**Kick-off: right-angle servo gear motor**

Our dealers supply builders of conveyors and indexing tables. Many of these machines run on size 40 worm gearboxes that waste power and position poorly. Dealers want a servo motor and right-angle gearbox, sold as one set, that bolts on in their place. Plan for 3,000 a year.

**It must do**
- 61 N m at 100 rpm, with peaks of 181 N m, from a 750 W, 220 V servo (3,000 rpm, 2.39 N m rated, 7.1 N m peak); ratio 30:1.
- Endless running both ways, with 2 kN across the end of the output shaft.
- Play at the output: at most 20 minutes of arc.
- IP54 for motor and gears, in air up to 40 °C.
- No load will hang from it.

**It must fit**
- Machine side: hollow shaft 18 H8 with a 6 mm keyway, 50 mm above the feet; M6 foot holes on 70 x 60 mm, 71 mm over the feet; spigots 60 h8 with four M6 on a 75 mm circle.
- Motor side: the usual 80 mm servo face, with a 70 mm spigot, four M6 on a 90 mm circle, and a 19 x 35 mm shaft with a 6 mm key.
- At most 400 mm long, 130 mm wide and 150 mm high without leads, and 9 kg without oil.

A dealer must be able to change the motor with hand tools, without draining the gearbox.

**Money and means**
Works cost should stay under 340 euros. We have turning, milling, grinding, hobbing, broaching, sheet-metal and welding shops, but no machines that cut or lap bevel gears. Suppliers nearby forge, sinter, stamp, extrude, cast iron and light metals, mould plastics and rubber, heat-treat, coat, wind motors and build electronics.

## Design

**What the brief asks of the gears**

The motor gives 2.39 N m. Times 30 that is 71.7 N m, so 61 N m at the output needs 85% efficiency. At the motor's peak, 7.1 x 30 x 0.85 = 181 N m. Both directions count equally, so every shaft must be held against thrust both ways.

**1. Three stages, with the right angle first**

A single worm stage of 30:1 gives some 70% and about 50 N m. It loses.

I split the ratio into 5 x 2 x 3: a hypoid pair, then two helical pairs on parallel shafts. The right angle comes first, where torque is low. At peak, the ring gear sees about 32 N m, or 1.4 kN at its 23.5 mm mean radius. As the last stage it would see 181 N m and 7.7 kN.

Two stages of 5 x 6 would save a shaft. But with 57.2 mm between the ring gear's shaft and the output, the last wheel would be 98 mm across its pitch circle. Its 49 mm radius leaves no floor above feet that lie 50 mm down. With three stages the output wheel is 70.4 mm across its tips.

**2. Raising the motor clear of the machine's bed**

The round input flange is 117 mm across, to take four M6 on a 100 mm circle. On the output's own height it would reach 8.5 mm below the feet. I put the motor axis 26 mm higher, which leaves 17.5 mm under the flange. The encoder cover's hood then tops out at 135 mm.

**3. A hypoid pair without a bevel gear machine**

Buying such a machine, or cut and lapped pairs, works against the cost aim. So the pinion is a parallel cylinder with five spiral teeth, chased on a lathe. The ring gear's 25 teeth are ball-milled to the room that the pinion's teeth sweep.

The pinion passes 8 mm below the ring's centre. Without offset, a 1:5 bevel pinion for this ring would have a mean diameter of 47 / 5 = 9.4 mm; this one is 15 mm outside and 10.6 mm at its root. Being parallel, it needs no exact mounting distance. Only the ring gear is shimmed to set the mesh.

The spiral has a lead of 25 mm, so the pinion's thrust at peak is 2π x 7.1 / 0.025 = 1.8 kN, either way. A double-row angular-contact 3006 takes it, clamped by a threaded ring. A 6005 close behind the teeth floats.

**4. Helical stages that cancel their thrust**

Both use module 1.5. The second has 17:34 teeth at 20 degrees, the third 15:45 at 8.7 degrees. The two gears on the second shaft share one lead, so their thrusts, about 0.8 kN each at peak, cancel. That shaft runs in needle bearings between plain thrust washers. Its near bearing carries about 4 kN at peak, against a static rating of 9.5 kN.

Play is 0.08 mm in each mesh. At the output the three add up to 2.0 + 3.4 + 8.1, about 13 minutes. At 0.12 mm they would use up the whole allowance.

**5. A flat box with the worm gearbox's faces**

Housing, cover and adapter are aluminium A380. They weigh about 1.75 kg together; in cast iron they would add some 2.9 kg and take the set from 7.6 to 10.5 kg, over the limit. Die casting forms the feet, ribs and cored seats at once, which suits 3,000 a year.

The cover lies metal on metal, so sealant doesn't alter the shafts' end play. Nine M4 screws hold it, three of them round the ring gear, whose thrust lifts it; ribs lead to those three.

The output shaft runs in two thin 16006 bearings, with their centres 57 mm apart.

**6. A motor that comes off dry**

The adapter carries the pinion's main bearing and two FKM seals, so the oil stays in when the motor leaves. A slit hub on the pinion shaft takes the motor's shaft and key, and a ring with one M6 screw squeezes it. An 11.5 mm hole in the adapter's side admits the key and screw but no finger. A pin keeps the slack ring's screw behind that hole. Left open, the hole would stop neither dust nor splashes, so a push-in rubber plug closes it, and comes out for the clamp screw.

**7. Motor and encoder**

Stator, rotor and encoder are bought. We make the case: an extruded 6063 frame between two die-cast shields, pulled together by four long M4. Grooves in the frame's corners make way for the flange screws.

The stator is shrunk in 0.1 mm tight. At 80 K warmer the aluminium gives up about 0.065 mm of that, so retaining compound goes in too.

There is no brake: nothing hangs, and one would add roughly 40 mm to a length of 363 mm.

**Making the pieces**

- *Housing, cover, adapter, both shields:* die cast, then milled or turned on their joints and seats, painted. Walls need draft, and thick places are cored.
- *Gears, pinion and the two intermediate shafts:* 16MnCr5, turned; cylindrical gears hobbed, hypoid teeth chased or milled; case hardened, seats ground. The hypoid pair is superfinished. Ground seats need run-out grooves.
- *Hollow shaft:* 42CrMo4, turned, broached, induction hardened, ground.
- *Output spacer:* S235 tube, turned.
- *Clamp hub, clamp ring, lock ring:* turned from 42CrMo4 and C45; hub and clamp ring are slit.
- *Rotor shaft:* C45, turned and ground.
- *Motor frame:* sawn from extrusion, bored, drilled.
- *Encoder cover, power outlet:* moulded PA6-GF30.
- *Encoder plate:* laser cut from spring strip. *Gaskets and label:* die cut. *Encoder board:* FR4, made and fitted outside.
- *Bought:* bearings, seals, keys, pins, circlips, shims, washers, screws, relief plug, rubber plug, bushes, plugs and leads.

**Leads**

Both leave at the motor's rear: power through an outlet on top, encoder signals through the hood of its cover. None enters the gearbox. Emergency stop and overload protection belong to the machine's servo drive.

**Assembly and service**

1. Press wheels and near ball bearings onto the output and first shafts, and the wheel onto the second.
2. Fit seals, pinion, 3006, lock ring, coupling and 6005 to the adapter, with grease between the seals. Bolt it to the housing with a ball-end driver, since the adapter's block stands over the screws.
3. With the housing open side up, fit the dowels, the near needle bearing, its thrust washer and the ring gear's shim. Lower in the output shaft, then the first shaft, which still lifts out alone if the hypoid play needs another shim. Then screw the second into mesh.
4. Add the second thrust washer, the other shims and the far ball bearings, then the cover, with its needle bearing, on sealant, then the output seals. Run in, flush, fill with 0.2 litres of hypoid oil, plug.
5. Build the motor. Hold the rotor on a pole with direct current, turn the encoder in its arc slots, tighten.
6. Slide the motor in, tighten four flange screws, then the clamp screw, and close its hole with the rubber plug. Service reverses this step.

**Check against the brief**

- *61 N m rated, 181 N m peak:* to be tested; both rest on 85% efficiency, and the hypoid teeth's strength is unproven. The losses, with the input seals' drag at 3,000 rpm, and the tooth stresses must be worked out before release.
- *Ratio and speed:* met, 30:1 and 100 rpm.
- *Both directions:* to be tested. The bearings take thrust both ways, but the ring gear's unequal flanks need a contact check each way. For endless running, the lives of the other shafts' bearings are still to be calculated.
- *2 kN at the shaft's end:* not yet met for endless running, and to be tested. With the gear force at rated torque in the same direction, the near bearing carries about 3.7 kN (2.6 + 1.1), which limits its life. Rated at 11.9 kN, it lasts (11.9 / 3.7)³ = 33 million turns, or 5,500 hours at 100 rpm: under eight months without a stop. Both output bearings must be stronger before release; their size has to be worked out, and may cost room beside the seals. The model still has the two 16006.
- *Play:* 13 minutes from the teeth at nominal sizes; tolerances and end play have to be added and held against the 20 allowed, then tested.
- *IP54 and 40 °C:* both are to be tested. The coupling's room lies between sealed bearings, and the rubber plug closes its access hole: the 12 mm shank is squeezed by 0.25 mm all round in the 11.5 mm hole. At rated load some 112 W of losses heat the gearbox; whether its NBR output seals stay under 100 °C needs a sum first.
- *Interfaces:* met as drawn: shaft 50 mm up, 71 mm over the feet, holes on 70 x 60, spigots 59.97 (60 h8), M6 on 75; motor spigot 70, M6 on 90, shaft 19 x 35, key 6. The 18 H8 bore may reach 18.027; drawn at 18.02, it closes by 0.02 under the wheel, to its lower limit of 18.00. That leaves nothing to spare, so it must be gauged after pressing, and ground if tight.
- *Size:* met, 363 x 117 x 135 mm of 400 x 130 x 150, over the lead bush, flange and hood.
- *Mass:* met by estimate, 7.6 kg of 9.
- *Motor change:* met, with one rubber plug, five screws and no oil lost; the shaft must first be turned until the clamp screw faces its hole.
- *Cost:* not costed. Die castings, the extruded frame, hypoid teeth cut on ordinary machines and the bought motor core serve it, but all parts and work must be added up against 340 euros before release.

Still open: the hypoid pair is run in, not lapped, so noise needs a test. No sensor at the output sees the gear play. The gears can be driven backwards, so nothing holds the output with the power off. Dealers have yet to say whether any machine relies on its worm for that; it would need a brake.

design.py (build123d, millimetres) builds the pieces and their assembly, and ends with product, the parts list, where each made piece names the folder of its shop programs. Its other words: bodies: what moves as one, the first standing still; joins: how the copies of a body hold; joints: a tree, each at 0 in the pose drawn; flexible: thin and springy; couples: gears, screws, belts and cables; cables: drawn only; order: each copy with the way it comes from, and how far; show: about six seconds of the product at work; stands: false if it is held, hung or bolted down; mounted: what a wall, door or bench holds; part_of: the larger machine; yearly: how many are made in a year; spec: the ratings, loads, sizes and flows of such a product; lead: screwed in along its way; drives: what moves each axis; tools: tool points with their payload; tolerances: datums, sizes and fits that matter, by piece. Part 1 of 3:

FILE: design.py
"""Right-angle servo gear motor: 750 W servo, three-stage hypoid reducer of 30:1, keyed hollow output shaft."""

import functools
import math

from build123d import *


# ---------------------------------------------------------------- axes
# Gearbox pieces have Z along the output shaft, toward the closed side; X points to the motor and Y up.
# Input and motor pieces have Z along the motor, measured from the output axis, and Y up.
OUTPUT_HEIGHT = 50  # worm gearbox size 40: shaft over the feet
MOTOR_RISE = 26  # motor axis over the output axis
KEYWAY_ANGLE = 143

# ---------------------------------------------------------------- castings in general
STOCK = 0.5  # on faces that are machined
WALL_DRAFT = 1
CORE_DRAFT = 1.5
BOSS_DRAFT = 3
LEAD_IN = 0.5
BLEND = 1
TAP_DRILL = {2: 1.6, 3: 2.5, 4: 3.3, 5: 4.2, 6: 5, 10: 9}
CLEARANCE = {2: 2.4, 3: 3.4, 4: 4.5, 5: 5.5, 6: 6.6}
PITCH = {2: 0.4, 3: 0.5, 4: 0.7, 5: 0.8, 6: 1, 10: 1}

# ---------------------------------------------------------------- housing, outside
CORNER_X = (-52.5, 76.5)
CORNER_Y = (-42.5, 63.5)
CORNERS = [(x, y) for x in CORNER_X for y in CORNER_Y]
CORNER_R = 6.5
CORNER_BOSS_R = 7
CORNER_HOLE_D = CLEARANCE[6]
CORNER_BORE_D, CORNER_BORE_DEPTH = 11, 6.5
RIM_Z = 35.5  # worm gearbox size 40: 71 over the feet
RECESS_X = (-55.5, 79.5)
RECESS_Y = (-45.5, 66.5)
RECESS_FILLET = 4.5
FLOOR_Z, FLOOR_FILLET = 23, 0.9  # an M6 washer lies flat inside each foot
RIB_Z, RIB_W = 29, 30
PAD_Z, PAD_END, PAD_W, PAD_R = 32.5, 60.5, 62, 9
HUB_Z, HUB_R = 38, 33
EAR_CIRCLE, EAR_R, EAR_SPREAD = 75, 6.5, 19  # worm gearbox size 40: four M6 on 75
EAR_THREAD, EAR_DEPTH = 6, 9
SPIGOT_D, SPIGOT_Z = 60, 43  # worm gearbox size 40: spigot 60 h8
END_WALL_X, BOTTOM_WALL_Y, TOP_WALL_Y = -57.5, -47.5, 68.5
END_FOOT_X, BOTTOM_FOOT_Y, TOP_FOOT_Y = -60.5, -OUTPUT_HEIGHT, 71
END_FEET = ((-39, -13), (34, 58))  # from and to, along Y
SIDE_FOOT = (23.5, 47.5)  # from and to, along X, each side of the shaft
FOOT_INNER_Z = 23.5
FAR_FOOT_Z = -16.5  # by the cover, the top and bottom feet reach on to the thick wall
FOOT_HOLE_Z, FOOT_HOLE_X, FOOT_HOLE_D = 30, 35, 6.6  # worm gearbox size 40: 70 x 60
END_SLOT_Y, END_HOLE_Y = -25, 46
DIP_RAMP, DIP_R = 9, 12  # the rim falls to the ribs between the feet
GROOVES, GROOVE_PITCH, GROOVE_W, GROOVE_DEPTH, GROOVE_DRAFT = 5, 6.7, 3.2, 1.2, 35
NECK_R = 31
FLANGE_BACK, FLANGE_FACE, FLANGE_R, FLANGE_EDGE_R = 89, 103, 58.5, 5
SAVER_X, SAVER_Z, SAVER_DEPTH = (63.5, 70.5), (-6, 19), 8  # pockets behind the two screws by the motor

# ---------------------------------------------------------------- housing and cover, inside
ROOM_X, ROOM_Y, ROOM_Z = (-52, 76), (-42, 63), 20
ROOM_CORNER_R, ROOM_FILLET, ROOM_BLEND = 10, 1.4, 0.6
RIB_CORES, RIB_CORE_Z = [((-12, 12), (31.5, 61.5)), ((-12, 12), (-40.5, -31.5)), ((-51.2, -31.5), (-9.3, 12)), ((62, 75.2), (-12, 12))], 25.5  # under the ribs: from and to, along X and Y
JOINT_Z = -19  # the cover lies metal on metal, with flange sealant
COVER_PLAY = 0.5
COVER_THREAD, COVER_THREAD_DEPTH, COVER_BOSS_R = 4, 9, 4
RING_SCREWS = [(21, 59.5), (65, 61), (73.5, 17)]  # round the ring gear, whose thrust lifts the cover
COVER_SCREWS = [(65, -40), *RING_SCREWS[::-1], (-21, 59.5), (-48.5, 21), (-48.5, -14), (-21, -38.5), (21, -38.5)]
DOWELS, DOWEL_D, DOWEL_L, DOWEL_DEPTH, DOWEL_DRILL = [(-48.5, 42), (35, -38.5)], 4, 10, 6, 3.8
PLUG_AT, PLUG_THREAD, PLUG_SEAT_D, PLUG_Z = (0, 50), 10, 19, -26.5  # over the oil
COVER_ROOM_Z, COVER_BULGE_Z, COVER_RIB_Z, COVER_PAD_W = -22.2, -25.5, -27, 9
COVER_BOSS_Z, COVER_WEB_W = -RIM_Z + 0.5, 6  # the bearing bosses and their web stay under the rim
BOSS_WALL = 3.5  # round a bearing
FLANGE_WALL, FLANGE_HUB_R = 4.5, 29
FLANGE_SCREW_CIRCLE, FLANGE_THREAD, FLANGE_THREAD_DEPTH = 100, 6, 10.5
PILOT_D, PILOT_START = 50, 95
THROAT_D = 36
PINION_WAY = [(THROAT_D - 0.5, 80), (27, 77), (19, 68)]  # through the wall, beside a screw of the cover: diameter and end of each step
SEAT_LEDGE, HUB_RELIEF_Z = 3, 34.6  # a bearing's outer ring stands on the ledge, and its inner ring runs free
EAR_CORE_AT, EAR_CORE_R, EAR_CORE_Z = (32.5, 5), 1.8, 33  # two cored holes from inside thin each ear
PAD_CORE_Z = 28  # pins thin the raised pad from inside: x, y and radius
PAD_CORES = [(32, 22, 1.5), (40, 26, 2.5), (46, 24, 1.5), (52, 26, 2.5), (33, 11, 2), (35, 17, 2), (40, 11, 2), (42, 16.5, 1.5), (48, 13.5, 2), (55.5, 13, 2.5),
             (32, 4, 1.5), (56, 6, 1.5), (30.5, -14, 1.5), (55.5, -19.5, 1.5), (35, -22, 2), (44, -27, 2), (52, -26, 2)]

# ---------------------------------------------------------------- gearing
PRESSURE_ANGLE, MODULE, HELIX = 20, 1.5, 20
BACKLASH = 0.04  # off each gear's teeth; with the hypoid pair's, the output has 13 minutes of play
FIRST_PINION = dict(teeth=17, shift=0.3, helix=HELIX, z=(-21.5, -12))
SECOND_WHEEL = dict(teeth=34, shift=-0.3, helix=-HELIX, z=(-21.5, -12.5))
SECOND_PINION_TEETH = 15
# Both gears of the second shaft have one lead, left hand: their thrusts cancel, and the shaft screws into mesh
SECOND_LEAD = math.pi * MODULE * SECOND_WHEEL["teeth"] / math.sin(math.radians(HELIX))
OUTPUT_HELIX = math.degrees(math.asin(math.pi * MODULE * SECOND_PINION_TEETH / SECOND_LEAD))
SECOND_PINION = dict(teeth=SECOND_PINION_TEETH, shift=0.3, helix=-OUTPUT_HELIX, z=(-4, 16))
OUTPUT_WHEEL = dict(teeth=45, shift=-0.3, helix=OUTPUT_HELIX, z=(-3.5, 15.5))
HYPOID_OFFSET = 8
FIRST_AXIS = (46, MOTOR_RISE + HYPOID_OFFSET)
# The pinion is parallel, with straight flanks and an even lead, left hand, and the ring gear is generated from it
PINION_TEETH, PINION_LEAD, PINION_R = 5, 25, 7.5
PINION_FLANKS = (30, 15)  # of a gap, toward toe and heel: unequal, as the offset asks, so that the ring bears both ways
PINION_TOE, PINION_HEEL = 62.5, 73  # where it stands along its axis doesn't alter the mesh
PINION_DEPTH, PINION_ROOT_W = 2.2, 1.5
RING_TEETH, RING_D, RING_INNER_D, RING_HUB_D = 25, 54, 40, 28
RING_Z, RING_WEB_Z, RING_FACE_Z = (-12, 1.5), -8.5, -5.6
RING_CLEARANCE, RING_TIP_RELIEF = 0.6, 0.15  # under the pinion's tips, and round their edges
RING_BACKLASH, RING_CROWN = 0.08, 0.015  # play in the middle of a flank, which falls away toward all its edges


def pitch_r(gear):
    return MODULE * gear["teeth"] / 2 / math.cos(math.radians(gear["helix"]))


def tip_r(gear):
    return pitch_r(gear) + MODULE * (1 + gear["shift"])


def polar(r, degrees, about=(0, 0)):
    return (about[0] + r * math.cos(math.radians(degrees)), about[1] + r * math.sin(math.radians(degrees)))


def bearing_of(a, b):
    return math.degrees(math.atan2(b[1] - a[1], b[0] - a[0]))


def slope(degrees):
    return math.tan(math.radians(degrees))


SECOND_CENTRES = pitch_r(FIRST_PINION) + pitch_r(SECOND_WHEEL)
THIRD_CENTRES = pitch_r(SECOND_PINION) + pitch_r(OUTPUT_WHEEL)
FIRST_REACH = math.hypot(*FIRST_AXIS)
SECOND_AXIS = polar(THIRD_CENTRES, bearing_of((0, 0), FIRST_AXIS) - math.degrees(math.acos((FIRST_REACH**2 + THIRD_CENTRES**2 - SECOND_CENTRES**2) / (2 * FIRST_REACH * THIRD_CENTRES))))
HYPOID_RATIO = RING_TEETH / PINION_TEETH
SECOND_RATIO = SECOND_WHEEL["teeth"] / FIRST_PINION["teeth"]
THIRD_RATIO = OUTPUT_WHEEL["teeth"] / SECOND_PINION["teeth"]
RATIO = HYPOID_RATIO * SECOND_RATIO * THIRD_RATIO

# ---------------------------------------------------------------- standard parts
BEARINGS = {"6001": (12, 28, 8), "6201": (12, 32, 10), "6202": (15, 35, 11), "6005": (25, 47, 12), "6204": (20, 47, 14), "3006": (30, 55, 19), "16006": (30, 55, 9)}
NEEDLE_D, CUP_D, CUP_W, CUP_WALL = 15, 21, 12, 1  # HK1512 and BK1512: 9.5 kN static, for 4 kN at peak torque
THRUST_D, THRUST_T = 28, 1  # AS1528
SEAL_OD, SEAL_W = 40, 7  # DIN 3760
SHIM_T = 0.5  # DIN 988; each is picked to a gauge before it goes in
PIN_D, PIN_L = 3, 16  # ISO 8752
# DIN 471 and DIN 472: thickness, groove diameter, groove width, lug, back, plier hole
SHAFT_CLIPS = {17: (1, 16.2, 1.1, 3.8, 2.3, 1.7), 20: (1.2, 19, 1.3, 4, 2.6, 2), 25: (1.2, 23.9, 1.3, 4.4, 3, 2), 30: (1.5, 28.6, 1.6, 5, 3.5, 2)}
BORE_CLIPS = {47: (1.75, 49.5, 1.85, 6.4, 4.4, 2.5)}
# DIN 6885 A: width, height, length, depth in the shaft, depth in the hub
RING_KEY, WHEEL_KEY, OUTPUT_KEY, MOTOR_KEY = (5, 5, 12, 3, 2.3), (5, 5, 10, 3, 2.3), (8, 7, 18, 4, 3.3), (6, 6, 25, 3.5, 2.8)
HUB_KEY = WHEEL_KEY
PRESS, WHEEL_PRESS = 0.03, 0.045  # a seat over its bore; the two helical wheels hold their peak torque by friction
CUP_PRESS = 0.045  # a needle bearing's cup over its seat, so that it stays tight in hot aluminium
H8 = 0.03  # a spigot under its size
K5 = 0.01  # a bearing's journal over its bore
H6 = 0.01  # a needle bearing's journal under its size
RELIEF_W, RELIEF_DEPTH = 1.3, 0.25  # run-out for the grinding wheel

# ---------------------------------------------------------------- cross shafts
SHAFT_END_Z, SHAFT_SEAL_D, SHAFT_BORE_D = 45, 28, 18.02  # worm gearbox size 40: bore 18 H8; the wheel's press fit closes it by 0.02
SHAFT_KEYWAY_W, SHAFT_KEYWAY_TO = 6, 11.8  # DIN 6885
OUTPUT_BEARING_Z = 24  # inner faces, each side
OUTPUT_SEAT_D, OUTPUT_COLLAR_D, OUTPUT_COLLAR_Z, OUTPUT_WAIST_D, SPACER_D = 35, 41, -9, 33, 38
FIRST_NEAR_Z, FIRST_FAR_Z = 11, FIRST_PINION["z"][0] - SHIM_T  # inner faces of the bearings
END_PLAY, FIRST_END_PLAY = 0.1, 0.05  # left in the cover's seats
SECOND_END_PLAY = 0.25  # this shaft has no shim, and floats between its thrust washers
SECOND_NEAR_Z, SECOND_FAR_Z = SECOND_PINION["z"][1] + THRUST_T, SECOND_WHEEL["z"][0] - THRUST_T - SECOND_END_PLAY  # seats of the thrust washers
THRUST_SEAT_D, THRUST_SEAT_DEPTH, CUP_SINK = THRUST_D + 0.4, 0.6, 0.2
RING_SEAT_D, WHEEL_SEAT_D, SHOULDER_D, SECOND_BODY_D = 17, 16, 16, 19.5

# ---------------------------------------------------------------- input
DISH_BACK, DISH_EDGE_R = 112, 2.5
ADAPTER_NECK_R, ADAPTER_NECK_FILLET = 35, 2.5
BLOCK_FRONT, BLOCK_CONE, BLOCK_CORNER_R, BLOCK_EDGE = 152, 14, 4, 0.7
ACCESS_MOUTH_D, ACCESS_RISE, CLAMP_AT = 12.5, 17.5, 169
ACCESS_D = ACCESS_MOUTH_D - 2 * LEAD_IN  # passes the clamp screw, and no finger
ACCESS_PLUG_D, ACCESS_PLUG_L, ACCESS_PLUG_HEAD_D, ACCESS_PLUG_HEAD_T = 12, 6.5, 15, 2  # rubber, squeezed by 0.25 a side
NOSE_START = 96
O_RING_D, O_RING_CORD, O_GROOVE_D, O_GROOVE = 46, 2, 46.8, (98.3, 100.95)
DISH_POCKET_R, DISH_POCKET_DEPTH, DISH_RIB_W = (27.5, 54), 6, 2.5
ADAPTER_WEB, ADAPTER_RELIEF_D, ADAPTER_ROOM_D = (110, 112.5), 49, 61
NECK_BEARING_Z, MAIN_BEARING_Z = 82, 114  # front faces
MAIN_BEARING_END = MAIN_BEARING_Z + BEARINGS["3006"][2]
# A threaded ring clamps the double-row bearing, which holds the pinion against 1.8 kN of thrust either way
LOCK_THREAD, LOCK_PITCH, LOCK_BORE_D, LOCK_EDGE, LOCK_Z = 58, 1.5, 44, 1, (MAIN_BEARING_END, 142)
LOCK_RELIEF_D, LOCK_RELIEF = 58.5, (MAIN_BEARING_END - 0.5, MAIN_BEARING_END + 2)  # run-out of its thread
LOCK_HOLE_D, LOCK_HOLE_DEPTH = 3, 4  # for a pin spanner
PINION_NECK_D, PINION_NECK_END, PINION_NECK_FILLET = 2 * (PINION_R - PINION_DEPTH - 0.1), 77.5, 1.5  # the form tools run out here
PINION_SEAL_D, PINION_COLLAR_D, PINION_COLLAR_Z = 28, 35, 111.5
STUB_D, STUB = 14, (137, 149)
HUB_D, HUB_JAW_D, HUB_END, HUB_SLIT_W, HUB_SLIT_START = 30, 25, 178, 1.5, 156
CLAMP_D, CLAMP_W, CLAMP_SLIT_W, CLAMP_THREAD, CLAMP_SEAT = 52, 14, 1.5, 6, 7

# ---------------------------------------------------------------- motor
MOTOR_SIDE, MOTOR_FACE = 80, 185
MOTOR_SPIGOT_D, MOTOR_SPIGOT_L, MOTOR_SCREW_CIRCLE, MOTOR_THREAD = 70, 3, 90, 6  # 80 mm servo flange
MOTOR_SHAFT_D, MOTOR_SHAFT_L = 19, 35  # 80 mm servo shaft
FRAME, SHIELD_BACK, MOTOR_END = (194, 268), 276, 293
GROOVE_EDGE, CORNER_GROOVE_R = 26.5, 5.5  # the frame's four corner grooves
LUG_SIDE, LUG_R, KEY_HOLE_D = 75, 6, 6.5
CAP_SCREW_AT, NOTCH_DEPTH, NOTCH_R = (-19, 34.5), 6.5, 3.3  # for the screws of the encoder cover
LABEL, LABEL_R, LABEL_T, LABEL_AT = (45, 32), 2, 0.2, 227.5
OUTLET_Z, OUTLET_W, OUTLET_H, OUTLET_FOOT_T = (248, 267.5), 28, 16.5, 2
OUTLET_NOSE_D, OUTLET_NOSE_END, LEAD_RISE = (13, 11), 278, 9.5
OUTLET_SCREW_X, OUTLET_SCREW_INSET, OUTLET_SCALLOP_R = 10.5, 3.5, 3.5
OUTLET_ROOM_W, LEAD_HOLE_D, LEAD_HOLE_Z = 10.5, 8, 256
STATOR_D, STATOR_BORE_D, STACK = 74, 43, (211, 251)
STATOR_SLOTS, TOOTH_W, YOKE_D, COIL_END = 12, 6, 66, 5.5
ROTOR_D, ROTOR_POLES, MAGNET_T, ROTOR_SEAT_D, ROTOR_COLLAR_D = 42, 10, 2.5, 22, 26
FRAME_BORE_D, FRAME_HOLE_D = STATOR_D - 0.1, 71  # shrink fit and shoulder of the stator
REGISTER_D, REGISTER_L, REGISTER_WALL = FRAME_BORE_D - 0.03, 3, 3
FRONT_BEARING_Z, FRONT_BOSS_END, FRONT_HOLE_D = 187, 203, 40
FRONT_POCKET_R, FRONT_POCKET_END = (27.5, 32), 190
SPIGOT_RELIEF_R, SPIGOT_RELIEF_DEPTH = 38.5, 3
REAR_BEARING_Z, WAVE_H, WAVE_PRESS, REAR_FLOOR_Z, REAR_HOLE_D = 255, 1.7, 0.3, 270.5, 14
TIE_AT, TIE_THREAD, TIE_L, TIE_BORE_D, TIE_BORE_DEPTH = (22, 34.5), 4, 85, 7.5, 4.5
ENCODER_ROOM_R, PLATE_Z, PLATE_T, PLATE_SCREW_R, PLATE_PAD_R = 33, 273, 0.38, 27.5, 3.5
ENCODER_D, ENCODER_TOP, ENCODER_SCREW_R, ENCODER_STUB_D, ENCODER_STUB = 44, 282, 18.5, 8, (271, 280)
ENCODER_HUB_D, ENCODER_HUB_END, DISC_D, DISC_Z = 12, 283, 30, 277.5
BOARD_Z, BOARD_T, BOARD_HOLE_D = 283.5, 1.6, 7
LEAD_SOCKET_Y, HEAD_SOCKET_Y = 17, -20  # mouths of the board's two sockets
CAP_WALL, CAP_GAP = 2, 0.5
GASKET_T, GASKET_GAP = 0.6, 0.5
HOOD_X, HOOD_TOP, HOOD_LEAD_Y = 17.5, 59, 50.5
BUSH_D, BUSH_FLANGE_D, BUSH_FLANGE_T, BUSH_L, LEAD_D = 8, 10, 1.5, 11, 6
BUSH_SQUEEZE = 0.25  # a side: the hole presses the bush onto its lead

EARS = [polar(EAR_CIRCLE / 2, 45 + 90 * k) for k in range(4)]
EAR_CORES = [polar(math.hypot(*EAR_CORE_AT), 45 + 90 * k + side * bearing_of((0, 0), EAR_CORE_AT)) for k in range(4) for side in (-1, 1)]
FLANGE_SCREWS = [polar(FLANGE_SCREW_CIRCLE / 2, 45 + 90 * k) for k in range(4)]
MOTOR_SCREWS = [polar(MOTOR_SCREW_CIRCLE / 2, 45 + 90 * k) for k in range(4)]
TIE_SCREWS = [polar(math.hypot(*TIE_AT), bearing_of((0, 0), TIE_AT) + 90 * k) for k in range(4)]
CAP_SCREWS = [polar(math.hypot(*CAP_SCREW_AT), bearing_of((0, 0), CAP_SCREW_AT) + 90 * k) for k in range(4)]
OUTLET_SCREWS = [(x, z) for x in (-OUTLET_SCREW_X, OUTLET_SCREW_X) for z in (OUTLET_Z[0] + OUTLET_SCREW_INSET, OUTLET_Z[1] - OUTLET_SCREW_INSET)]
EARTH_SCREW = polar(PLATE_SCREW_R, 135)
PLATE_SCREWS = [polar(PLATE_SCREW_R, a) for a in (0, 180)]
BODY_SCREWS = [polar(ENCODER_SCREW_R, a) for a in (90, 270)]
BOARD_SCREWS = [polar(ENCODER_SCREW_R, a) for a in (0, 180)]
INPUT_PLANE = Plane.YZ.shift_origin((0, MOTOR_RISE, 0))  # across the motor axis, in the housing


# ================================================================ sketches and features that pieces share
def level(z):
    return Plane.XY.offset(z)


def section(points):
    """A half section (radius, z), to be revolved about Z."""
    with BuildSketch(Plane.XZ) as half:
        with BuildLine():
            Polyline(*points, close=True)
        make_face()
    return half.sketch


def block(x, y, z):
    """A box from and to, along each axis."""
    return Solid.make_box(abs(x[1] - x[0]), abs(y[1] - y[0]), abs(z[1] - z[0]), Plane((min(x), min(y), min(z))))


def boss(r, z_top, z_root, at=(0, 0), draft=BOSS_DRAFT):
    """A drafted round boss, or core, of radius r at its free end."""
    length = abs(z_root - z_top)
    return Solid.make_cone(r, r + length * slope(draft), length, Plane((*at, z_top), z_dir=(0, 0, z_root - z_top)))


def drafted(outline, z_from, z_to, angle=WALL_DRAFT, blend=0):
    """A sketch extruded from one level to another, its sides leaning in by the draft (out, if negative), its end blended."""
    way = (0, 0, math.copysign(1, z_to - z_from))
    with BuildPart() as prism:
        extrude(level(z_from) * outline, amount=abs(z_to - z_from), dir=way)
        draft([f for f in prism.faces() if abs(f.normal_at().Z) < 0.01], Plane((0, 0, z_from), z_dir=way), angle)
        if blend:
            fillet(prism.edges().filter_by_position(Axis.Z, z_to - 0.01, z_to + 0.01), blend)
    return prism.part


def drill_depth(thread, depth):
    return depth + 2 * PITCH[thread]


def tapped_hole(thread, depth):
    """A blind tapped hole down from z = 0: the thread at its major diameter, then the tap drill and its point."""
    r, full = TAP_DRILL[thread] / 2, drill_depth(thread, depth)
    with BuildPart() as hole:
        revolve(section([(0, 0), (thread / 2, 0), (thread / 2, -depth), (r, -depth), (r, -full), (0, -full - r / slope(70))]), axis=Axis.Z)
    return hole.part


def lead_pin(thread, face, depth, at=(0, 0), stock=0.2):
    """The pin that cores a hole for the tap drill to follow."""
    return boss(TAP_DRILL[thread] / 2 - stock - abs(depth) * slope(WALL_DRAFT), face + depth, face, at, WALL_DRAFT)


def stepped_bore(z, steps, way=-1):
    """Bores (diameter, z of the floor) that narrow from the face at z, the first with a lead-in."""
    points = [(0, z), (steps[0][0] / 2 + LEAD_IN, z), (steps[0][0] / 2, z + way * LEAD_IN)]
    for (d, floor), (next_d, _) in zip(steps, [*steps[1:], (0, 0)]):
        points += [(d / 2, floor), (next_d / 2, floor)]
    with BuildPart() as bore:
        revolve(section(points), axis=Axis.Z)
    return bore.part


def recess_outline(inset=0):
    """The recess of a large face, inside the rim and the corner columns."""
    with BuildSketch() as outline:
        with Locations((sum(RECESS_X) / 2, sum(RECESS_Y) / 2)):
            Rectangle(RECESS_X[1] - RECESS_X[0] - 2 * inset, RECESS_Y[1] - RECESS_Y[0] - 2 * inset)
        with Locations(*CORNERS):
            Circle(CORNER_BOSS_R + inset, mode=Mode.SUBTRACT)
        fillet(outline.vertices(), RECESS_FILLET - inset)
    return outline.sketch


def room_outline():
    """The opening under the cover. By the motor the screw bosses run into the corner columns."""
    with BuildSketch() as outline:
        with Locations((sum(ROOM_X) / 2, sum(ROOM_Y) / 2)):
            Rectangle(ROOM_X[1] - ROOM_X[0], ROOM_Y[1] - ROOM_Y[0])
        with Locations(*CORNERS):
            Circle(ROOM_CORNER_R, mode=Mode.SUBTRACT)
        with Locations(*COVER_SCREWS, *DOWELS):
            Circle(COVER_BOSS_R, mode=Mode.SUBTRACT)
        fillet(outline.vertices(), ROOM_FILLET)
    return outline.sketch


def hub_outline():
    """The hub's ring with its four ears."""
    with BuildSketch() as ear:
        with BuildLine():
            tip = [polar(EAR_R, side * 62, (EAR_CIRCLE / 2, 0)) for side in (-1, 1)]
            root = [polar(HUB_R - 1, side * (EAR_SPREAD + 2)) for side in (-1, 1)]
            Polyline(tip[0], root[0], root[1], tip[1])
            ThreePointArc(tip[1], (EAR_CIRCLE / 2 + EAR_R, 0), tip[0])
        make_face()
    with BuildSketch() as outline:
        Circle(HUB_R)
        with PolarLocations(0, 4, 45):
            add(ear.sketch)
        fillet([v for v in outline.vertices() if math.hypot(v.X, v.Y) < HUB_R + 0.1 and abs(v.Y) > 0.1], 4)
    return outline.sketch


def face_relief(top=RIB_Z):
    """What stands in the recess of a large face: the cross of ribs, and the hub with its ears and spigot."""
    root = FLOOR_Z - 1
    with BuildPart() as relief:
        side = (top - root) * slope(12)
        for plane, (start, end) in ((Plane.YZ, (RECESS_X[0] - 1, RECESS_X[1] + 1)), (Plane.XZ, (-RECESS_Y[1] - 1, -RECESS_Y[0] + 1))):
            with BuildSketch(plane.offset(start)):
                Polygon((-RIB_W / 2 - side, root), (RIB_W / 2 + side, root), (RIB_W / 2, top), (-RIB_W / 2, top), align=None)
            extrude(amount=end - start)
        add(drafted(hub_outline(), HUB_Z + STOCK, root, -BOSS_DRAFT))
        add(boss(SPIGOT_D / 2 + STOCK, SPIGOT_Z + STOCK, HUB_Z))
    return relief.part


def hub_machining():
    """What is cut from a hub's outside: ears, spigot and the four tapped holes."""
    r = (SPIGOT_D - H8) / 2
    with BuildPart() as cut:
        revolve(section([(0, SPIGOT_Z), (r - LEAD_IN, SPIGOT_Z), (r, SPIGOT_Z - LEAD_IN), (r, HUB_Z), (EAR_CIRCLE / 2 + 8, HUB_Z), (EAR_CIRCLE / 2 + 8, SPIGOT_Z + 2), (0, SPIGOT_Z + 2)]), axis=Axis.Z)
        with Locations(*[(*ear, HUB_Z) for ear in EARS]):
            add(tapped_hole(EAR_THREAD, EAR_DEPTH))
        add(stepped_bore(SPIGOT_Z, [(SEAL_OD, SPIGOT_Z - SEAL_W), (THROAT_D, OUTPUT_BEARING_Z)]))
    return cut.part


def hub_cores(side, mouth):
    """Bearing seat, throat and ears of a hub are cored from inside."""
    _, d, width = BEARINGS["16006"]
    floor = OUTPUT_BEARING_Z + width - STOCK
    seat = [boss(d / 2 - STOCK - 0.4, side * floor, mouth, draft=CORE_DRAFT), boss(d / 2 - SEAT_LEDGE, side * HUB_RELIEF_Z, side * (floor - 1)), boss(THROAT_D / 2 - STOCK, side * (SPIGOT_Z - SEAL_W + STOCK), side * floor, draft=CORE_DRAFT)]
    return seat + [boss(EAR_CORE_R, side * EAR_CORE_Z, mouth, at, CORE_DRAFT) for at in EAR_CORES]


def outer_hub_cores(side):
    """Seal seat and threads are cored from outside."""
    seal = boss(SEAL_OD / 2 - STOCK - 0.2, side * (SPIGOT_Z - SEAL_W + STOCK), side * (SPIGOT_Z + 1), draft=CORE_DRAFT)
    return [seal, *[lead_pin(EAR_THREAD, side * (HUB_Z + STOCK), -side * (EAR_DEPTH + 2), ear) for ear in EARS]]


# ================================================================ housing
def flange_core():
    """What the slide on the motor side forms: the dish of the round flange and the cored bore for the pinion."""
    floor, face = FLANGE_BACK + FLANGE_WALL, FLANGE_FACE + STOCK
    _, d, _ = BEARINGS["6005"]
    with BuildSketch() as pockets:
        Circle(FLANGE_R - FLANGE_WALL)
        Circle(FLANGE_HUB_R, mode=Mode.SUBTRACT)
        with PolarLocations(FLANGE_SCREW_CIRCLE / 2, 4, 45):
            Circle(FLANGE_THREAD, mode=Mode.SUBTRACT)
            Rectangle(FLANGE_SCREW_CIRCLE / 2, FLANGE_WALL - 1, mode=Mode.SUBTRACT)
        fillet(pockets.vertices(), 2)
    with BuildPart() as core:
        add([drafted(pocket, face, floor, BOSS_DRAFT, BLEND) for pocket in pockets.faces()])
        add(boss(PILOT_D / 2 - STOCK - 0.2, PILOT_START + STOCK, face, draft=CORE_DRAFT))
        add(boss(d / 2 - STOCK - 0.2, NECK_SEAT_END + 0.3, PILOT_START + 1, draft=CORE_DRAFT))
        add([boss(way_d / 2, end, NECK_BEARING_Z, draft=CORE_DRAFT) for way_d, end in PINION_WAY])
        add([lead_pin(FLANGE_THREAD, face, -FLANGE_THREAD_DEPTH - 1, at) for at in FLANGE_SCREWS])
    return core.part


@functools.cache
def housing_room():
    """What the core forms: the gear room with its bearing bosses, and the recess that the cover lies in."""
    with BuildPart() as room:
        add(drafted(room_outline(), JOINT_Z - STOCK, ROOM_Z, blend=ROOM_BLEND))
        for x, y in RIB_CORES:
            with BuildSketch(mode=Mode.PRIVATE) as rib_core:
                with Locations((sum(x) / 2, sum(y) / 2)):
                    RectangleRounded(x[1] - x[0], y[1] - y[0], ROOM_FILLET)
            add(drafted(rib_core.sketch, ROOM_Z - BLEND, RIB_CORE_Z, BOSS_DRAFT, ROOM_BLEND))
        _, d, width = BEARINGS["6001"]
        add(boss(d / 2 + BOSS_WALL, FIRST_NEAR_Z, ROOM_Z + 1, FIRST_AXIS), mode=Mode.SUBTRACT)
        add(boss(d / 2 - STOCK - 0.3, FIRST_NEAR_Z + width - STOCK, FIRST_NEAR_Z - 1, FIRST_AXIS, CORE_DRAFT))
        add(boss(THRUST_SEAT_D / 2 + 2, SECOND_NEAR_Z - THRUST_SEAT_DEPTH, ROOM_Z + 1, SECOND_AXIS), mode=Mode.SUBTRACT)
        add(boss(CUP_D / 2 - STOCK - 0.3, SECOND_NEAR_Z + CUP_W, SECOND_NEAR_Z - 1, SECOND_AXIS, CORE_DRAFT))
        add([boss(r, PAD_CORE_Z, FIRST_NEAR_Z, (x, y), CORE_DRAFT) for x, y, r in PAD_CORES])
        add(drafted(recess_outline(STOCK / 2), -RIM_Z - STOCK, JOINT_Z - STOCK, CORE_DRAFT))
        add([lead_pin(COVER_THREAD, JOINT_Z - STOCK, COVER_THREAD_DEPTH, at) for at in COVER_SCREWS[:3]])
    return room.part


def foot_bays():
    """The three sunk walls (end, bottom, top), between the feet."""
    reach = (-RIM_Z - 1, RIM_Z + 1)
    return [block((END_FOOT_X - 5, END_WALL_X), (END_FEET[0][0], END_FEET[1][1]), reach), block((-SIDE_FOOT[1], SIDE_FOOT[1]), (BOTTOM_FOOT_Y - 5, BOTTOM_WALL_Y), reach), block((-SIDE_FOOT[1], SIDE_FOOT[1]), (TOP_WALL_Y, TOP_FOOT_Y + 5), reach)]


def wall_pocket(side):
    """The bottom (-1) or top (1) slide cores the thick place behind a screw."""
    wall = sum(CORNER_Y) / 2 + side * ((CORNER_Y[1] - CORNER_Y[0]) / 2 + CORNER_R)
    with BuildSketch() as outline:
        SlotOverall(SAVER_Z[1] - SAVER_Z[0], SAVER_X[1] - SAVER_X[0])
    return Plane((sum(SAVER_X) / 2, wall, sum(SAVER_Z) / 2), x_dir=(0, 0, 1), z_dir=(0, side, 0)) * drafted(outline.sketch, 1, -SAVER_DEPTH, BOSS_DRAFT)


def round_flange():
    """Neck and flange; each half leans by the draft, so that the die leaves the gap behind it."""
    with BuildPart() as half:
        with BuildSketch() as dish:
            with Locations((0, MOTOR_RISE)):
                Polygon((RECESS_X[1] + 2, 0), (FLANGE_FACE + 2, 0), (FLANGE_FACE + 2, FLANGE_R), (FLANGE_BACK - 0.5, FLANGE_R), (FLANGE_BACK - 1, NECK_R), (RECESS_X[1] + 2, NECK_R), align=None)
            fillet([v for v in dish.vertices() if abs(v.X - FLANGE_BACK + 0.5) < 0.01], FLANGE_EDGE_R)
            fillet([v for v in dish.vertices() if abs(v.X - FLANGE_BACK + 1) < 0.01], 2)
        whole = revolve(axis=Axis((0, MOTOR_RISE, 0), (1, 0, 0)), mode=Mode.PRIVATE)
        add(whole.rotate(Axis((FLANGE_FACE, 0, 0), (0, 1, 0)), WALL_DRAFT))
        split(bisect_by=Plane.XY)
        split(bisect_by=Plane.YZ.offset(FLANGE_FACE + STOCK), keep=Keep.BOTTOM)
        mirror(about=Plane.XY)
    return half.part


def corner_pins(side):
    """The corner holes are cored from both sides."""
    rim = side * (RIM_Z + STOCK)
    return [pin for corner in CORNERS for pin in (boss(CORNER_HOLE_D / 2 - 0.8, 0, rim, corner, WALL_DRAFT), boss(CORNER_BORE_D / 2 - 0.8, rim - side * CORNER_BORE_DEPTH, rim + side * STOCK, corner))]


@functools.cache
def housing_casting():
    rim = RIM_Z + STOCK
    with BuildPart() as casting:
        grow = rim * slope(WALL_DRAFT)
        with BuildSketch():
            with Locations((sum(CORNER_X) / 2, sum(CORNER_Y) / 2)):
                RectangleRounded(CORNER_X[1] - CORNER_X[0] + 2 * (CORNER_R + grow), CORNER_Y[1] - CORNER_Y[0] + 2 * (CORNER_R + grow), CORNER_R + grow)
        extrude(amount=rim, both=True, taper=WALL_DRAFT)
        add(foot_bays(), mode=Mode.SUBTRACT)
        # twelve feet
        for side in (-1, 1):
            across = (side * FOOT_INNER_Z, side * rim)
            for span in END_FEET:
                add(block((END_FOOT_X - STOCK, END_WALL_X + 1), span, across))
        for across in ((FOOT_INNER_Z, rim), (FAR_FOOT_Z, -rim)):
            for span in (SIDE_FOOT, (-SIDE_FOOT[1], -SIDE_FOOT[0])):
                add(block(span, (BOTTOM_FOOT_Y - STOCK, BOTTOM_WALL_Y + 1), across))
                add(block(span, (TOP_WALL_Y - 1, TOP_FOOT_Y + STOCK), across))
        # recess of the closed side
        add(drafted(recess_outline(), rim, FLOOR_Z, BOSS_DRAFT), mode=Mode.SUBTRACT)
        # the rims dip between the feet
        for plane, (a, b), length in ((Plane.YZ.offset(END_FOOT_X - 1), (END_FEET[0][1], END_FEET[1][0]), 8), (Plane.XZ.offset(-TOP_FOOT_Y - 1), (-SIDE_FOOT[0], SIDE_FOOT[0]), TOP_FOOT_Y - BOTTOM_FOOT_Y + 2)):
            with BuildSketch(plane) as dips:
                for side in (-1, 1):
                    with BuildLine():
                        Polyline((a, side * (rim + 1)), (a, side * (rim - 2)), (a + DIP_RAMP, side * RIB_Z), (b - DIP_RAMP, side * RIB_Z), (b, side * (rim - 2)), (b, side * (rim + 1)), close=True)
                    make_face()
                fillet([v for v in dips.vertices() if abs(abs(v.Y) - RIB_Z) < 0.01], DIP_R)
            extrude(amount=length, dir=plane.z_dir, mode=Mode.SUBTRACT)
        add(face_relief())
        # raised pad toward the motor
        foot = (PAD_Z - FLOOR_Z + 1) * slope(BOSS_DRAFT)
        with BuildSketch(level(FLOOR_Z - 1)):
            with Locations(((PAD_END + RIB_W / 2) / 2, 0)):
                RectangleRounded(PAD_END - RIB_W / 2 + 2 * foot, PAD_W + 2 * foot, PAD_R + foot)
        pad = extrude(amount=PAD_Z - FLOOR_Z + 1, taper=BOSS_DRAFT, mode=Mode.PRIVATE)
        add(pad.fillet(BLEND, pad.edges().group_by(Axis.Z)[-1]))
        # blends on the ribs, from them to the hub, and round the four floors
        rib_tops = casting.edges().filter_by(GeomType.LINE).filter_by_position(Axis.Z, RIB_Z - 0.01, RIB_Z + 0.01)
        fillet([e for e in rib_tops if abs(min(abs(e.center().X), abs(e.center().Y)) - RIB_W / 2) < 0.01], BLEND)
        ribs = casting.faces().filter_by(Axis.Z).filter_by_position(Axis.Z, RIB_Z - 0.01, RIB_Z + 0.01)
        fillet([e for e in ribs.edges() if HUB_R < max(abs(e.center().X), abs(e.center().Y)) < HUB_R + 1], BLEND)
        floors = casting.faces().filter_by(Axis.Z).filter_by_position(Axis.Z, FLOOR_Z - 0.01, FLOOR_Z + 0.01)
        fillet(floors.edges(), FLOOR_FILLET)
        # grooves of the end wall, with round ends
        with BuildSketch(Plane.YZ.offset(END_WALL_X)):
            with Locations(((END_FEET[0][0] + END_FEET[1][1]) / 2, 0)):
                with GridLocations(0, GROOVE_PITCH, 1, GROOVES):
                    SlotOverall(END_FEET[1][1] - END_FEET[0][0] - 1, GROOVE_W)
        extrude(amount=GROOVE_DEPTH, taper=GROOVE_DRAFT, mode=Mode.SUBTRACT)
        add(round_flange())
        add(housing_room(), mode=Mode.SUBTRACT)
        add(INPUT_PLANE * flange_core(), mode=Mode.SUBTRACT)
        for core in (*hub_cores(1, ROOM_Z - 1), *outer_hub_cores(1), *corner_pins(-1), *corner_pins(1), wall_pocket(-1), wall_pocket(1)):
            add(core, mode=Mode.SUBTRACT)
    return casting.part


# the face of each pair of feet, and where along it their slots and their holes lie
FEET = [(Plane.YZ.offset(END_FOOT_X), [END_SLOT_Y], [END_HOLE_Y]), (Plane.XZ.offset(-BOTTOM_FOOT_Y), [-FOOT_HOLE_X, FOOT_HOLE_X], []), (Plane.XZ.offset(-TOP_FOOT_Y), [], [-FOOT_HOLE_X, FOOT_HOLE_X])]
FOOT_HOLE_DEPTH, FOOT_SLOT_L = 6, 8
SEAT_RELIEF, NECK_SEAT_END = 0.7, NECK_BEARING_Z - 1
CUP_SEAT_D = CUP_D - CUP_PRESS


def ball_seat(name, floor):
    """A ball bearing's seat, and the relief under its inner ring, as (diameter, z of the floor)."""
    d = BEARINGS[name][1]
    return [(d, floor), (d - 2 * SEAT_LEDGE, floor + math.copysign(SEAT_RELIEF, floor))]


# bearing, axis, the z of its seat's mouth, and the seat's steps
HOUSING_SEATS = [
    ("16006", (0, 0), ROOM_Z, ball_seat("16006", OUTPUT_BEARING_Z + BEARINGS["16006"][2])),
    ("6001", FIRST_AXIS, FIRST_NEAR_Z, ball_seat("6001", FIRST_NEAR_Z + BEARINGS["6001"][2] + SHIM_T)),
    ("HK1512", SECOND_AXIS, SECOND_NEAR_Z, [(CUP_SEAT_D, SECOND_NEAR_Z + CUP_W + STOCK)]),
]


def make_housing():
    with BuildPart() as housing:
        add(housing_casting())
        # rims, feet and flange are faced
        everywhere = (END_FOOT_X - 5, FLANGE_BACK - 4), (BOTTOM_FOOT_Y - 5, TOP_FOOT_Y + 5)
        with BuildSketch(level(RIM_Z)):
            with Locations(tuple(sum(span) / 2 for span in everywhere)):
                Rectangle(*[b - a for a, b in everywhere])
            Circle(EAR_CIRCLE / 2 + EAR_R + 1, mode=Mode.SUBTRACT)
        extrude(amount=1, mode=Mode.SUBTRACT)
        add(block(*everywhere, (-RIM_Z - 1, -RIM_Z)), mode=Mode.SUBTRACT)
        add(block((END_FOOT_X - 1, END_FOOT_X), everywhere[1], (-SPIGOT_Z, SPIGOT_Z)), mode=Mode.SUBTRACT)
        for span in ((BOTTOM_FOOT_Y - 1, BOTTOM_FOOT_Y), (TOP_FOOT_Y, TOP_FOOT_Y + 1)):
            add(block(everywhere[0], span, (-SPIGOT_Z, SPIGOT_Z)), mode=Mode.SUBTRACT)
        split(bisect_by=Plane.YZ.offset(FLANGE_FACE), keep=Keep.BOTTOM)
        add(hub_machining(), mode=Mode.SUBTRACT)
        # corner holes
        for side in (-1, 1):
            with Locations(Plane((0, 0, side * RIM_Z), x_dir=(1, 0, 0), z_dir=(0, 0, side))):
                with Locations(*[(x, side * y) for x, y in CORNERS]):
                    CounterBoreHole(CORNER_HOLE_D / 2, CORNER_BORE_D / 2, CORNER_BORE_DEPTH, RIM_Z + 1)
        # holes and slots in the feet
        for plane, slots, holes in FEET:
            with BuildSketch(plane):
                for side in (-1, 1):
                    for at in slots:
                        with Locations((at, side * (FOOT_HOLE_Z + FOOT_SLOT_L / 2))):
                            SlotCenterToCenter(FOOT_SLOT_L, FOOT_HOLE_D, rotation=90)
                    for at in holes:
                        with Locations((at, side * FOOT_HOLE_Z)):
                            Circle(FOOT_HOLE_D / 2)
            extrude(amount=FOOT_HOLE_DEPTH, both=True, mode=Mode.SUBTRACT)
        # seat of the cover
        extrude(level(JOINT_Z) * recess_outline(), amount=-RIM_Z, mode=Mode.SUBTRACT)
        with Locations(*[Location((*at, JOINT_Z), (180, 0, 0)) for at in COVER_SCREWS]):
            add(tapped_hole(COVER_THREAD, COVER_THREAD_DEPTH), mode=Mode.SUBTRACT)
        with Locations(*[Location((*at, JOINT_Z), (180, 0, 0)) for at in DOWELS]):
            Hole((DOWEL_D - PRESS) / 2, DOWEL_DEPTH + 0.5)
            Hole(DOWEL_DRILL / 2, DOWEL_DEPTH + 1.2)
        # seats of the bearings and of the thrust washer
        for _, at, mouth, steps in HOUSING_SEATS:
            with Locations(at):
                add(stepped_bore(mouth, steps, 1), mode=Mode.SUBTRACT)
        with BuildSketch(level(SECOND_NEAR_Z)):
            with Locations(SECOND_AXIS):
                Circle(THRUST_SEAT_D / 2)
        extrude(amount=-THRUST_T, mode=Mode.SUBTRACT)
        with Locations(INPUT_PLANE):
            add(stepped_bore(FLANGE_FACE, [(PILOT_D, PILOT_START)]), mode=Mode.SUBTRACT)
            add(stepped_bore(PILOT_START, [(BEARINGS["6005"][1], NECK_SEAT_END)]), mode=Mode.SUBTRACT)
            with Locations(*[(*at, FLANGE_FACE) for at in FLANGE_SCREWS]):
                add(tapped_hole(FLANGE_THREAD, FLANGE_THREAD_DEPTH), mode=Mode.SUBTRACT)
    return housing.part


# ================================================================ cover: the far face repeats the near one
def cover_cores():
    """Room for the second stage, the cored seats and the hole for the plug."""
    mouth, (_, d, width) = JOINT_Z + 2 * STOCK, BEARINGS["6201"]
    wheel_r = tip_r(SECOND_WHEEL) + 1
    into_ear = polar(wheel_r, bearing_of(SECOND_AXIS, EAR_CORES[0]), SECOND_AXIS)  # leaves no fin between the wheel's room and the ear's core
    rooms = [boss(r, COVER_ROOM_Z, mouth, at) for r, at in ((wheel_r, SECOND_AXIS), (d / 2 + 1.5, FIRST_AXIS), (EAR_CORE_R + 0.5, into_ear))]
    seats = [boss(r - STOCK - 0.3, floor, COVER_ROOM_Z + 1, at, CORE_DRAFT) for r, floor, at in ((d / 2, FIRST_FAR_Z - width + STOCK, FIRST_AXIS), (CUP_D / 2, COVER_BOSS_Z, SECOND_AXIS))]
    return [*rooms, *seats, *hub_cores(-1, mouth), boss(TAP_DRILL[PLUG_THREAD] / 2 - 0.8, COVER_RIB_Z, mouth, PLUG_AT, CORE_DRAFT)]


def cover_rib(a, b, width, top):
    """A drafted rib with round ends, from a to b."""
    with BuildSketch() as outline:
        SlotCenterPoint([(u + v) / 2 for u, v in zip(a, b)], b, width)
    return drafted(outline.sketch, top, -FLOOR_Z + 0.5, -BOSS_DRAFT)


@functools.cache
def cover_casting():
    face = JOINT_Z + STOCK
    with BuildPart() as casting:
        add(block((-100, 100), (-100, 100), (-FLOOR_Z, face)))
        add(mirror(face_relief(-COVER_RIB_Z), Plane.XY, mode=Mode.PRIVATE))
        add(boss(tip_r(SECOND_WHEEL) + BOSS_WALL, COVER_BULGE_Z, -FLOOR_Z + 0.5, SECOND_AXIS, 10))
        # a pad under each screw runs out to the edge, and three ribs lead the ring gear's thrust to its screws
        for x, y in COVER_SCREWS:
            outward = min((RECESS_X[1] - x, 0), (RECESS_Y[1] - y, 90), (x - RECESS_X[0], 180), (y - RECESS_Y[0], 270))[1]
            add(cover_rib((x, y), polar(COVER_PAD_W, outward, (x, y)), COVER_PAD_W, COVER_RIB_Z))
        for at in RING_SCREWS:
            add(cover_rib(FIRST_AXIS, at, COVER_WEB_W, COVER_RIB_Z))
        for d, at in ((BEARINGS["6201"][1], FIRST_AXIS), (CUP_D + 1, SECOND_AXIS)):
            add(boss(d / 2 + BOSS_WALL, COVER_BOSS_Z, -FLOOR_Z + 0.5, at))
        add(cover_rib(FIRST_AXIS, SECOND_AXIS, COVER_WEB_W, COVER_BOSS_Z))
        add(drafted(recess_outline(COVER_PLAY), face, -SPIGOT_Z - 1, BOSS_DRAFT), mode=Mode.INTERSECT)
        for core in (*cover_cores(), *outer_hub_cores(-1)):
            add(core, mode=Mode.SUBTRACT)
    return casting.part


# as in the housing; the closed end of the needle bearing's cup shuts its bore
COVER_SEATS = [
    ("16006", (0, 0), JOINT_Z, ball_seat("16006", -OUTPUT_BEARING_Z - BEARINGS["16006"][2] - END_PLAY)),
    ("6201", FIRST_AXIS, COVER_ROOM_Z, ball_seat("6201", FIRST_FAR_Z - BEARINGS["6201"][2] - FIRST_END_PLAY)),
    ("BK1512", SECOND_AXIS, SECOND_FAR_Z, [(CUP_SEAT_D, COVER_BOSS_Z - 1)]),
]
DOWEL_SLIP_D, COVER_THRUST_SEAT_D = DOWEL_D + 0.03, THRUST_D + 2


def make_cover():
    with BuildPart() as cover:
        add(cover_casting())
        split(bisect_by=level(JOINT_Z), keep=Keep.BOTTOM)
        add(mirror(hub_machining(), Plane.XY, mode=Mode.PRIVATE), mode=Mode.SUBTRACT)
        for at, d, z, depth in ((PLUG_AT, PLUG_SEAT_D, PLUG_Z, -1), (SECOND_AXIS, COVER_THRUST_SEAT_D, SECOND_FAR_Z, 1)):
            with BuildSketch(level(z)):
                with Locations(at):
                    Circle(d / 2)
            extrude(amount=depth, mode=Mode.SUBTRACT)
        for _, at, mouth, steps in COVER_SEATS:
            with Locations(at):
                add(stepped_bore(mouth, steps), mode=Mode.SUBTRACT)
        for places, d in ((COVER_SCREWS, CLEARANCE[COVER_THREAD]), (DOWELS, DOWEL_SLIP_D), ([PLUG_AT], PLUG_THREAD)):
            with Locations(*places):
                Hole(d / 2)
    return cover.part


# ================================================================ adapter: its X and Y axes run through the corners of the block
ADAPTER_TURN = 45
ADAPTER_SCREWS = [polar(FLANGE_SCREW_CIRCLE / 2, 90 * k) for k in range(4)]
ADAPTER_TAPS = [polar(MOTOR_SCREW_CIRCLE / 2, 90 * k) for k in range(4)]
ADAPTER_TAP_DEPTH, RECESS_FLOOR_Z = 13, MOTOR_FACE - MOTOR_SPIGOT_L - 1
ACCESS_PLANE = Plane((*polar(math.hypot(MOTOR_SIDE / 2, ACCESS_RISE), bearing_of((0, 0), (-MOTOR_SIDE / 2, ACCESS_RISE)) - ADAPTER_TURN), CLAMP_AT), z_dir=(*polar(1, 180 - ADAPTER_TURN), 0))
DISH_SEAT_R, DISH_ROOF = 42, 1.3  # the dish is turned flat under the screws; as cast it rises to the parting
BLOCK_ROOM, BLOCK_ROOM_START, BLOCK_BOSS_R, BLOCK_PIN_DEPTH = 66, 155, 6, 22.5

def adapter_cores():
    """What the two slides form: pockets and seal bore in front, the room for bearing and coupling behind."""
    face, seat_r = FLANGE_FACE - STOCK, BEARINGS["3006"][1] / 2
    with BuildSketch() as pockets:
        Circle(DISH_POCKET_R[1])
        Circle(DISH_POCKET_R[0], mode=Mode.SUBTRACT)
        with Locations(*ADAPTER_SCREWS):
            Circle(FLANGE_THREAD + 1, mode=Mode.SUBTRACT)
        with PolarLocations(FLANGE_SCREW_CIRCLE / 2, 4):
            Rectangle(FLANGE_SCREW_CIRCLE / 2, DISH_RIB_W, mode=Mode.SUBTRACT)
        fillet(pockets.vertices(), 2)
    with BuildPart() as front:
        add([drafted(pocket, face, FLANGE_FACE + DISH_POCKET_DEPTH, BOSS_DRAFT, BLEND / 2) for pocket in pockets.faces()])
        add(boss(SEAL_OD / 2 - STOCK - 0.4, ADAPTER_WEB[0] - STOCK, NOSE_START - STOCK, draft=CORE_DRAFT))
    pins = [boss(CLEARANCE[FLANGE_THREAD] / 2 - 0.7, DISH_BACK - 1, face, at, CORE_DRAFT) for at in ADAPTER_SCREWS]
    with BuildSketch() as room:
        Rectangle(BLOCK_ROOM, BLOCK_ROOM, rotation=ADAPTER_TURN)
        with Locations(*ADAPTER_TAPS):
            Circle(BLOCK_BOSS_R, mode=Mode.SUBTRACT)
        fillet(room.vertices(), 2.5)
    with BuildPart() as rear:
        add(drafted(room.sketch, BLOCK_ROOM_START, MOTOR_FACE + STOCK, -WALL_DRAFT))
        add(boss(THROAT_D / 2 - STOCK, ADAPTER_WEB[0] - STOCK, ADAPTER_WEB[1] + 1, draft=CORE_DRAFT))
        add(boss(ADAPTER_RELIEF_D / 2 - STOCK, ADAPTER_WEB[1] + STOCK, MAIN_BEARING_Z + 1, draft=CORE_DRAFT))
        add(boss(seat_r - STOCK - 0.5, MAIN_BEARING_Z + STOCK, LOCK_Z[1] + 1, draft=CORE_DRAFT))
        add(boss(ADAPTER_ROOM_D / 2, LOCK_Z[1], MOTOR_FACE, draft=CORE_DRAFT))
        add(boss(MOTOR_SPIGOT_D / 2 - STOCK, RECESS_FLOOR_Z + STOCK, MOTOR_FACE + STOCK, draft=CORE_DRAFT))
    return [*front.part.solids(), *pins], [rear.part, *[lead_pin(MOTOR_THREAD, MOTOR_FACE + STOCK, -BLOCK_PIN_DEPTH, at, 0.05) for at in ADAPTER_TAPS]]


@functools.cache
def adapter_casting():
    face, back, reach = FLANGE_FACE - STOCK, MOTOR_FACE + STOCK, FLANGE_R + 5
    with BuildPart() as casting:
        with BuildSketch(Plane.XZ) as half:
            neck_end = BLOCK_FRONT - (MOTOR_SIDE / 2 - ADAPTER_NECK_R) * slope(BLOCK_CONE)
            Polygon((0, NOSE_START - STOCK), (PILOT_D / 2 + STOCK, NOSE_START - STOCK), (PILOT_D / 2 + STOCK + 0.3, face), (FLANGE_R, face), (FLANGE_R, DISH_BACK), (ADAPTER_NECK_R, DISH_BACK), (ADAPTER_NECK_R, neck_end), (reach, BLOCK_FRONT + (reach - MOTOR_SIDE / 2) * slope(BLOCK_CONE)), (reach, back), (0, back), align=None)
            fillet([v for v in half.vertices() if abs(v.X - ADAPTER_NECK_R) < 0.01], ADAPTER_NECK_FILLET)
            fillet([v for v in half.vertices() if abs(v.X - FLANGE_R) < 0.01 and v.Y > FLANGE_FACE], DISH_EDGE_R)
        revolve(axis=Axis.Z)
        with BuildSketch(level(LOCK_Z[1])):
            Circle(reach + 1)
            RectangleRounded(MOTOR_SIDE, MOTOR_SIDE, BLOCK_CORNER_R, rotation=ADAPTER_TURN, mode=Mode.SUBTRACT)
        extrude(amount=back - LOCK_Z[1], mode=Mode.SUBTRACT)
        chamfer(casting.edges().group_by(Axis.Z)[-1], BLOCK_EDGE + STOCK)
        with BuildSketch(Plane.XZ):
            Polygon((-FLANGE_R, DISH_BACK - 1), (FLANGE_R, DISH_BACK - 1), (FLANGE_R, DISH_BACK + 0.2), (0, DISH_BACK + DISH_ROOF), (-FLANGE_R, DISH_BACK + 0.2), align=None)
        roof = extrude(amount=FLANGE_R, both=True, mode=Mode.PRIVATE)
        add(roof & Solid.make_cylinder(FLANGE_R - DISH_EDGE_R - 0.5, MOTOR_FACE))
        for cores in adapter_cores():
            add(cores, mode=Mode.SUBTRACT)
    return casting.part


def make_adapter():
    nose, seat_d = (PILOT_D - H8) / 2, BEARINGS["3006"][1]
    with BuildPart() as adapter:
        add(adapter_casting())
        split(bisect_by=level(MOTOR_FACE), keep=Keep.BOTTOM)
        # joint face and pilot with its O-ring groove
        revolve(section([(0, NOSE_START), (nose - LEAD_IN, NOSE_START), (nose, NOSE_START + 2 * LEAD_IN), (nose, O_GROOVE[0]), (O_GROOVE_D / 2, O_GROOVE[0]), (O_GROOVE_D / 2, O_GROOVE[1]), (nose, O_GROOVE[1]), (nose, FLANGE_FACE), (FLANGE_R - 0.3, FLANGE_FACE), (FLANGE_R + 0.7, FLANGE_FACE + 1), (FLANGE_R + 0.7, NOSE_START - 2), (0, NOSE_START - 2)]), axis=Axis.Z, mode=Mode.SUBTRACT)
        revolve(section([(DISH_SEAT_R, DISH_BACK), (FLANGE_R + 1, DISH_BACK), (FLANGE_R + 1, DISH_BACK + 2), (DISH_SEAT_R, DISH_BACK + 2)]), axis=Axis.Z, mode=Mode.SUBTRACT)
        add(stepped_bore(NOSE_START, [(SEAL_OD, ADAPTER_WEB[0])], 1), mode=Mode.SUBTRACT)
        add(stepped_bore(MOTOR_FACE, [(MOTOR_SPIGOT_D, RECESS_FLOOR_Z)]), mode=Mode.SUBTRACT)
        add(stepped_bore(LOCK_Z[1], [(LOCK_THREAD, LOCK_RELIEF[1])]), mode=Mode.SUBTRACT)
        with BuildSketch(level(LOCK_RELIEF[0])):
            Circle(LOCK_RELIEF_D / 2)
        extrude(amount=LOCK_RELIEF[1] - LOCK_RELIEF[0], mode=Mode.SUBTRACT)
        add(stepped_bore(LOCK_RELIEF[0], [(seat_d, MAIN_BEARING_Z), (ADAPTER_RELIEF_D, ADAPTER_WEB[1]), (THROAT_D, ADAPTER_WEB[0] - 1)]), mode=Mode.SUBTRACT)
        with Locations(*[(*at, DISH_BACK) for at in ADAPTER_SCREWS]):
            Hole(CLEARANCE[FLANGE_THREAD] / 2, DISH_BACK - FLANGE_FACE)
        with Locations(*[(*at, MOTOR_FACE) for at in ADAPTER_TAPS]):
            add(tapped_hole(MOTOR_THREAD, ADAPTER_TAP_DEPTH), mode=Mode.SUBTRACT)
        with Locations(ACCESS_PLANE):
            CounterSinkHole(ACCESS_D / 2, ACCESS_MOUTH_D / 2, MOTOR_SIDE * 0.6, 90)
    return adapter.part


LOCK_HOLES = [polar((LOCK_THREAD + LOCK_BORE_D) / 4, 90 * k) for k in range(4)]


def make_lock_ring():
    with BuildPart() as ring:
        revolve(ring_section(LOCK_BORE_D, LOCK_THREAD, LOCK_Z, LOCK_EDGE), axis=Axis.Z)
        with Locations(*[(*at, LOCK_Z[1]) for at in LOCK_HOLES]):
            Hole(LOCK_HOLE_D / 2, LOCK_HOLE_DEPTH)
    return ring.part


# ================================================================ motor case
def motor_outline(inset=0, hood=False):
    """The frame's square with a groove in each corner, for the flange screws."""
    with BuildSketch() as outline:
        Rectangle(MOTOR_SIDE - 2 * inset, MOTOR_SIDE - 2 * inset)
        with GridLocations(2 * GROOVE_EDGE + MOTOR_SIDE / 2, 2 * GROOVE_EDGE + MOTOR_SIDE / 2, 2, 2):
            RectangleRounded(MOTOR_SIDE / 2 + 2 * inset, MOTOR_SIDE / 2 + 2 * inset, CORNER_GROOVE_R + inset, mode=Mode.SUBTRACT)
        edges = [v for v in outline.vertices() if max(abs(v.X), abs(v.Y)) > MOTOR_SIDE / 2 - inset - 0.01]
        if hood:
            left, right = 2 * HOOD_X - GROOVE_EDGE + inset, GROOVE_EDGE - inset
            with Locations(((left + right) / 2, HOOD_TOP - inset)):
                Rectangle(right - left, HOOD_TOP - MOTOR_SIDE / 2 + 2, align=(Align.CENTER, Align.MAX))
            fillet(outline.vertices().group_by(Axis.Y)[-1], 5 - inset)
            edges = [v for v in outline.vertices() if abs(max(abs(v.X), abs(v.Y)) - MOTOR_SIDE / 2 + inset) < 0.01 and not (v.Y > 0 and abs(v.X - right) < 0.01)]
        fillet(edges, 1.2)
    return outline.sketch
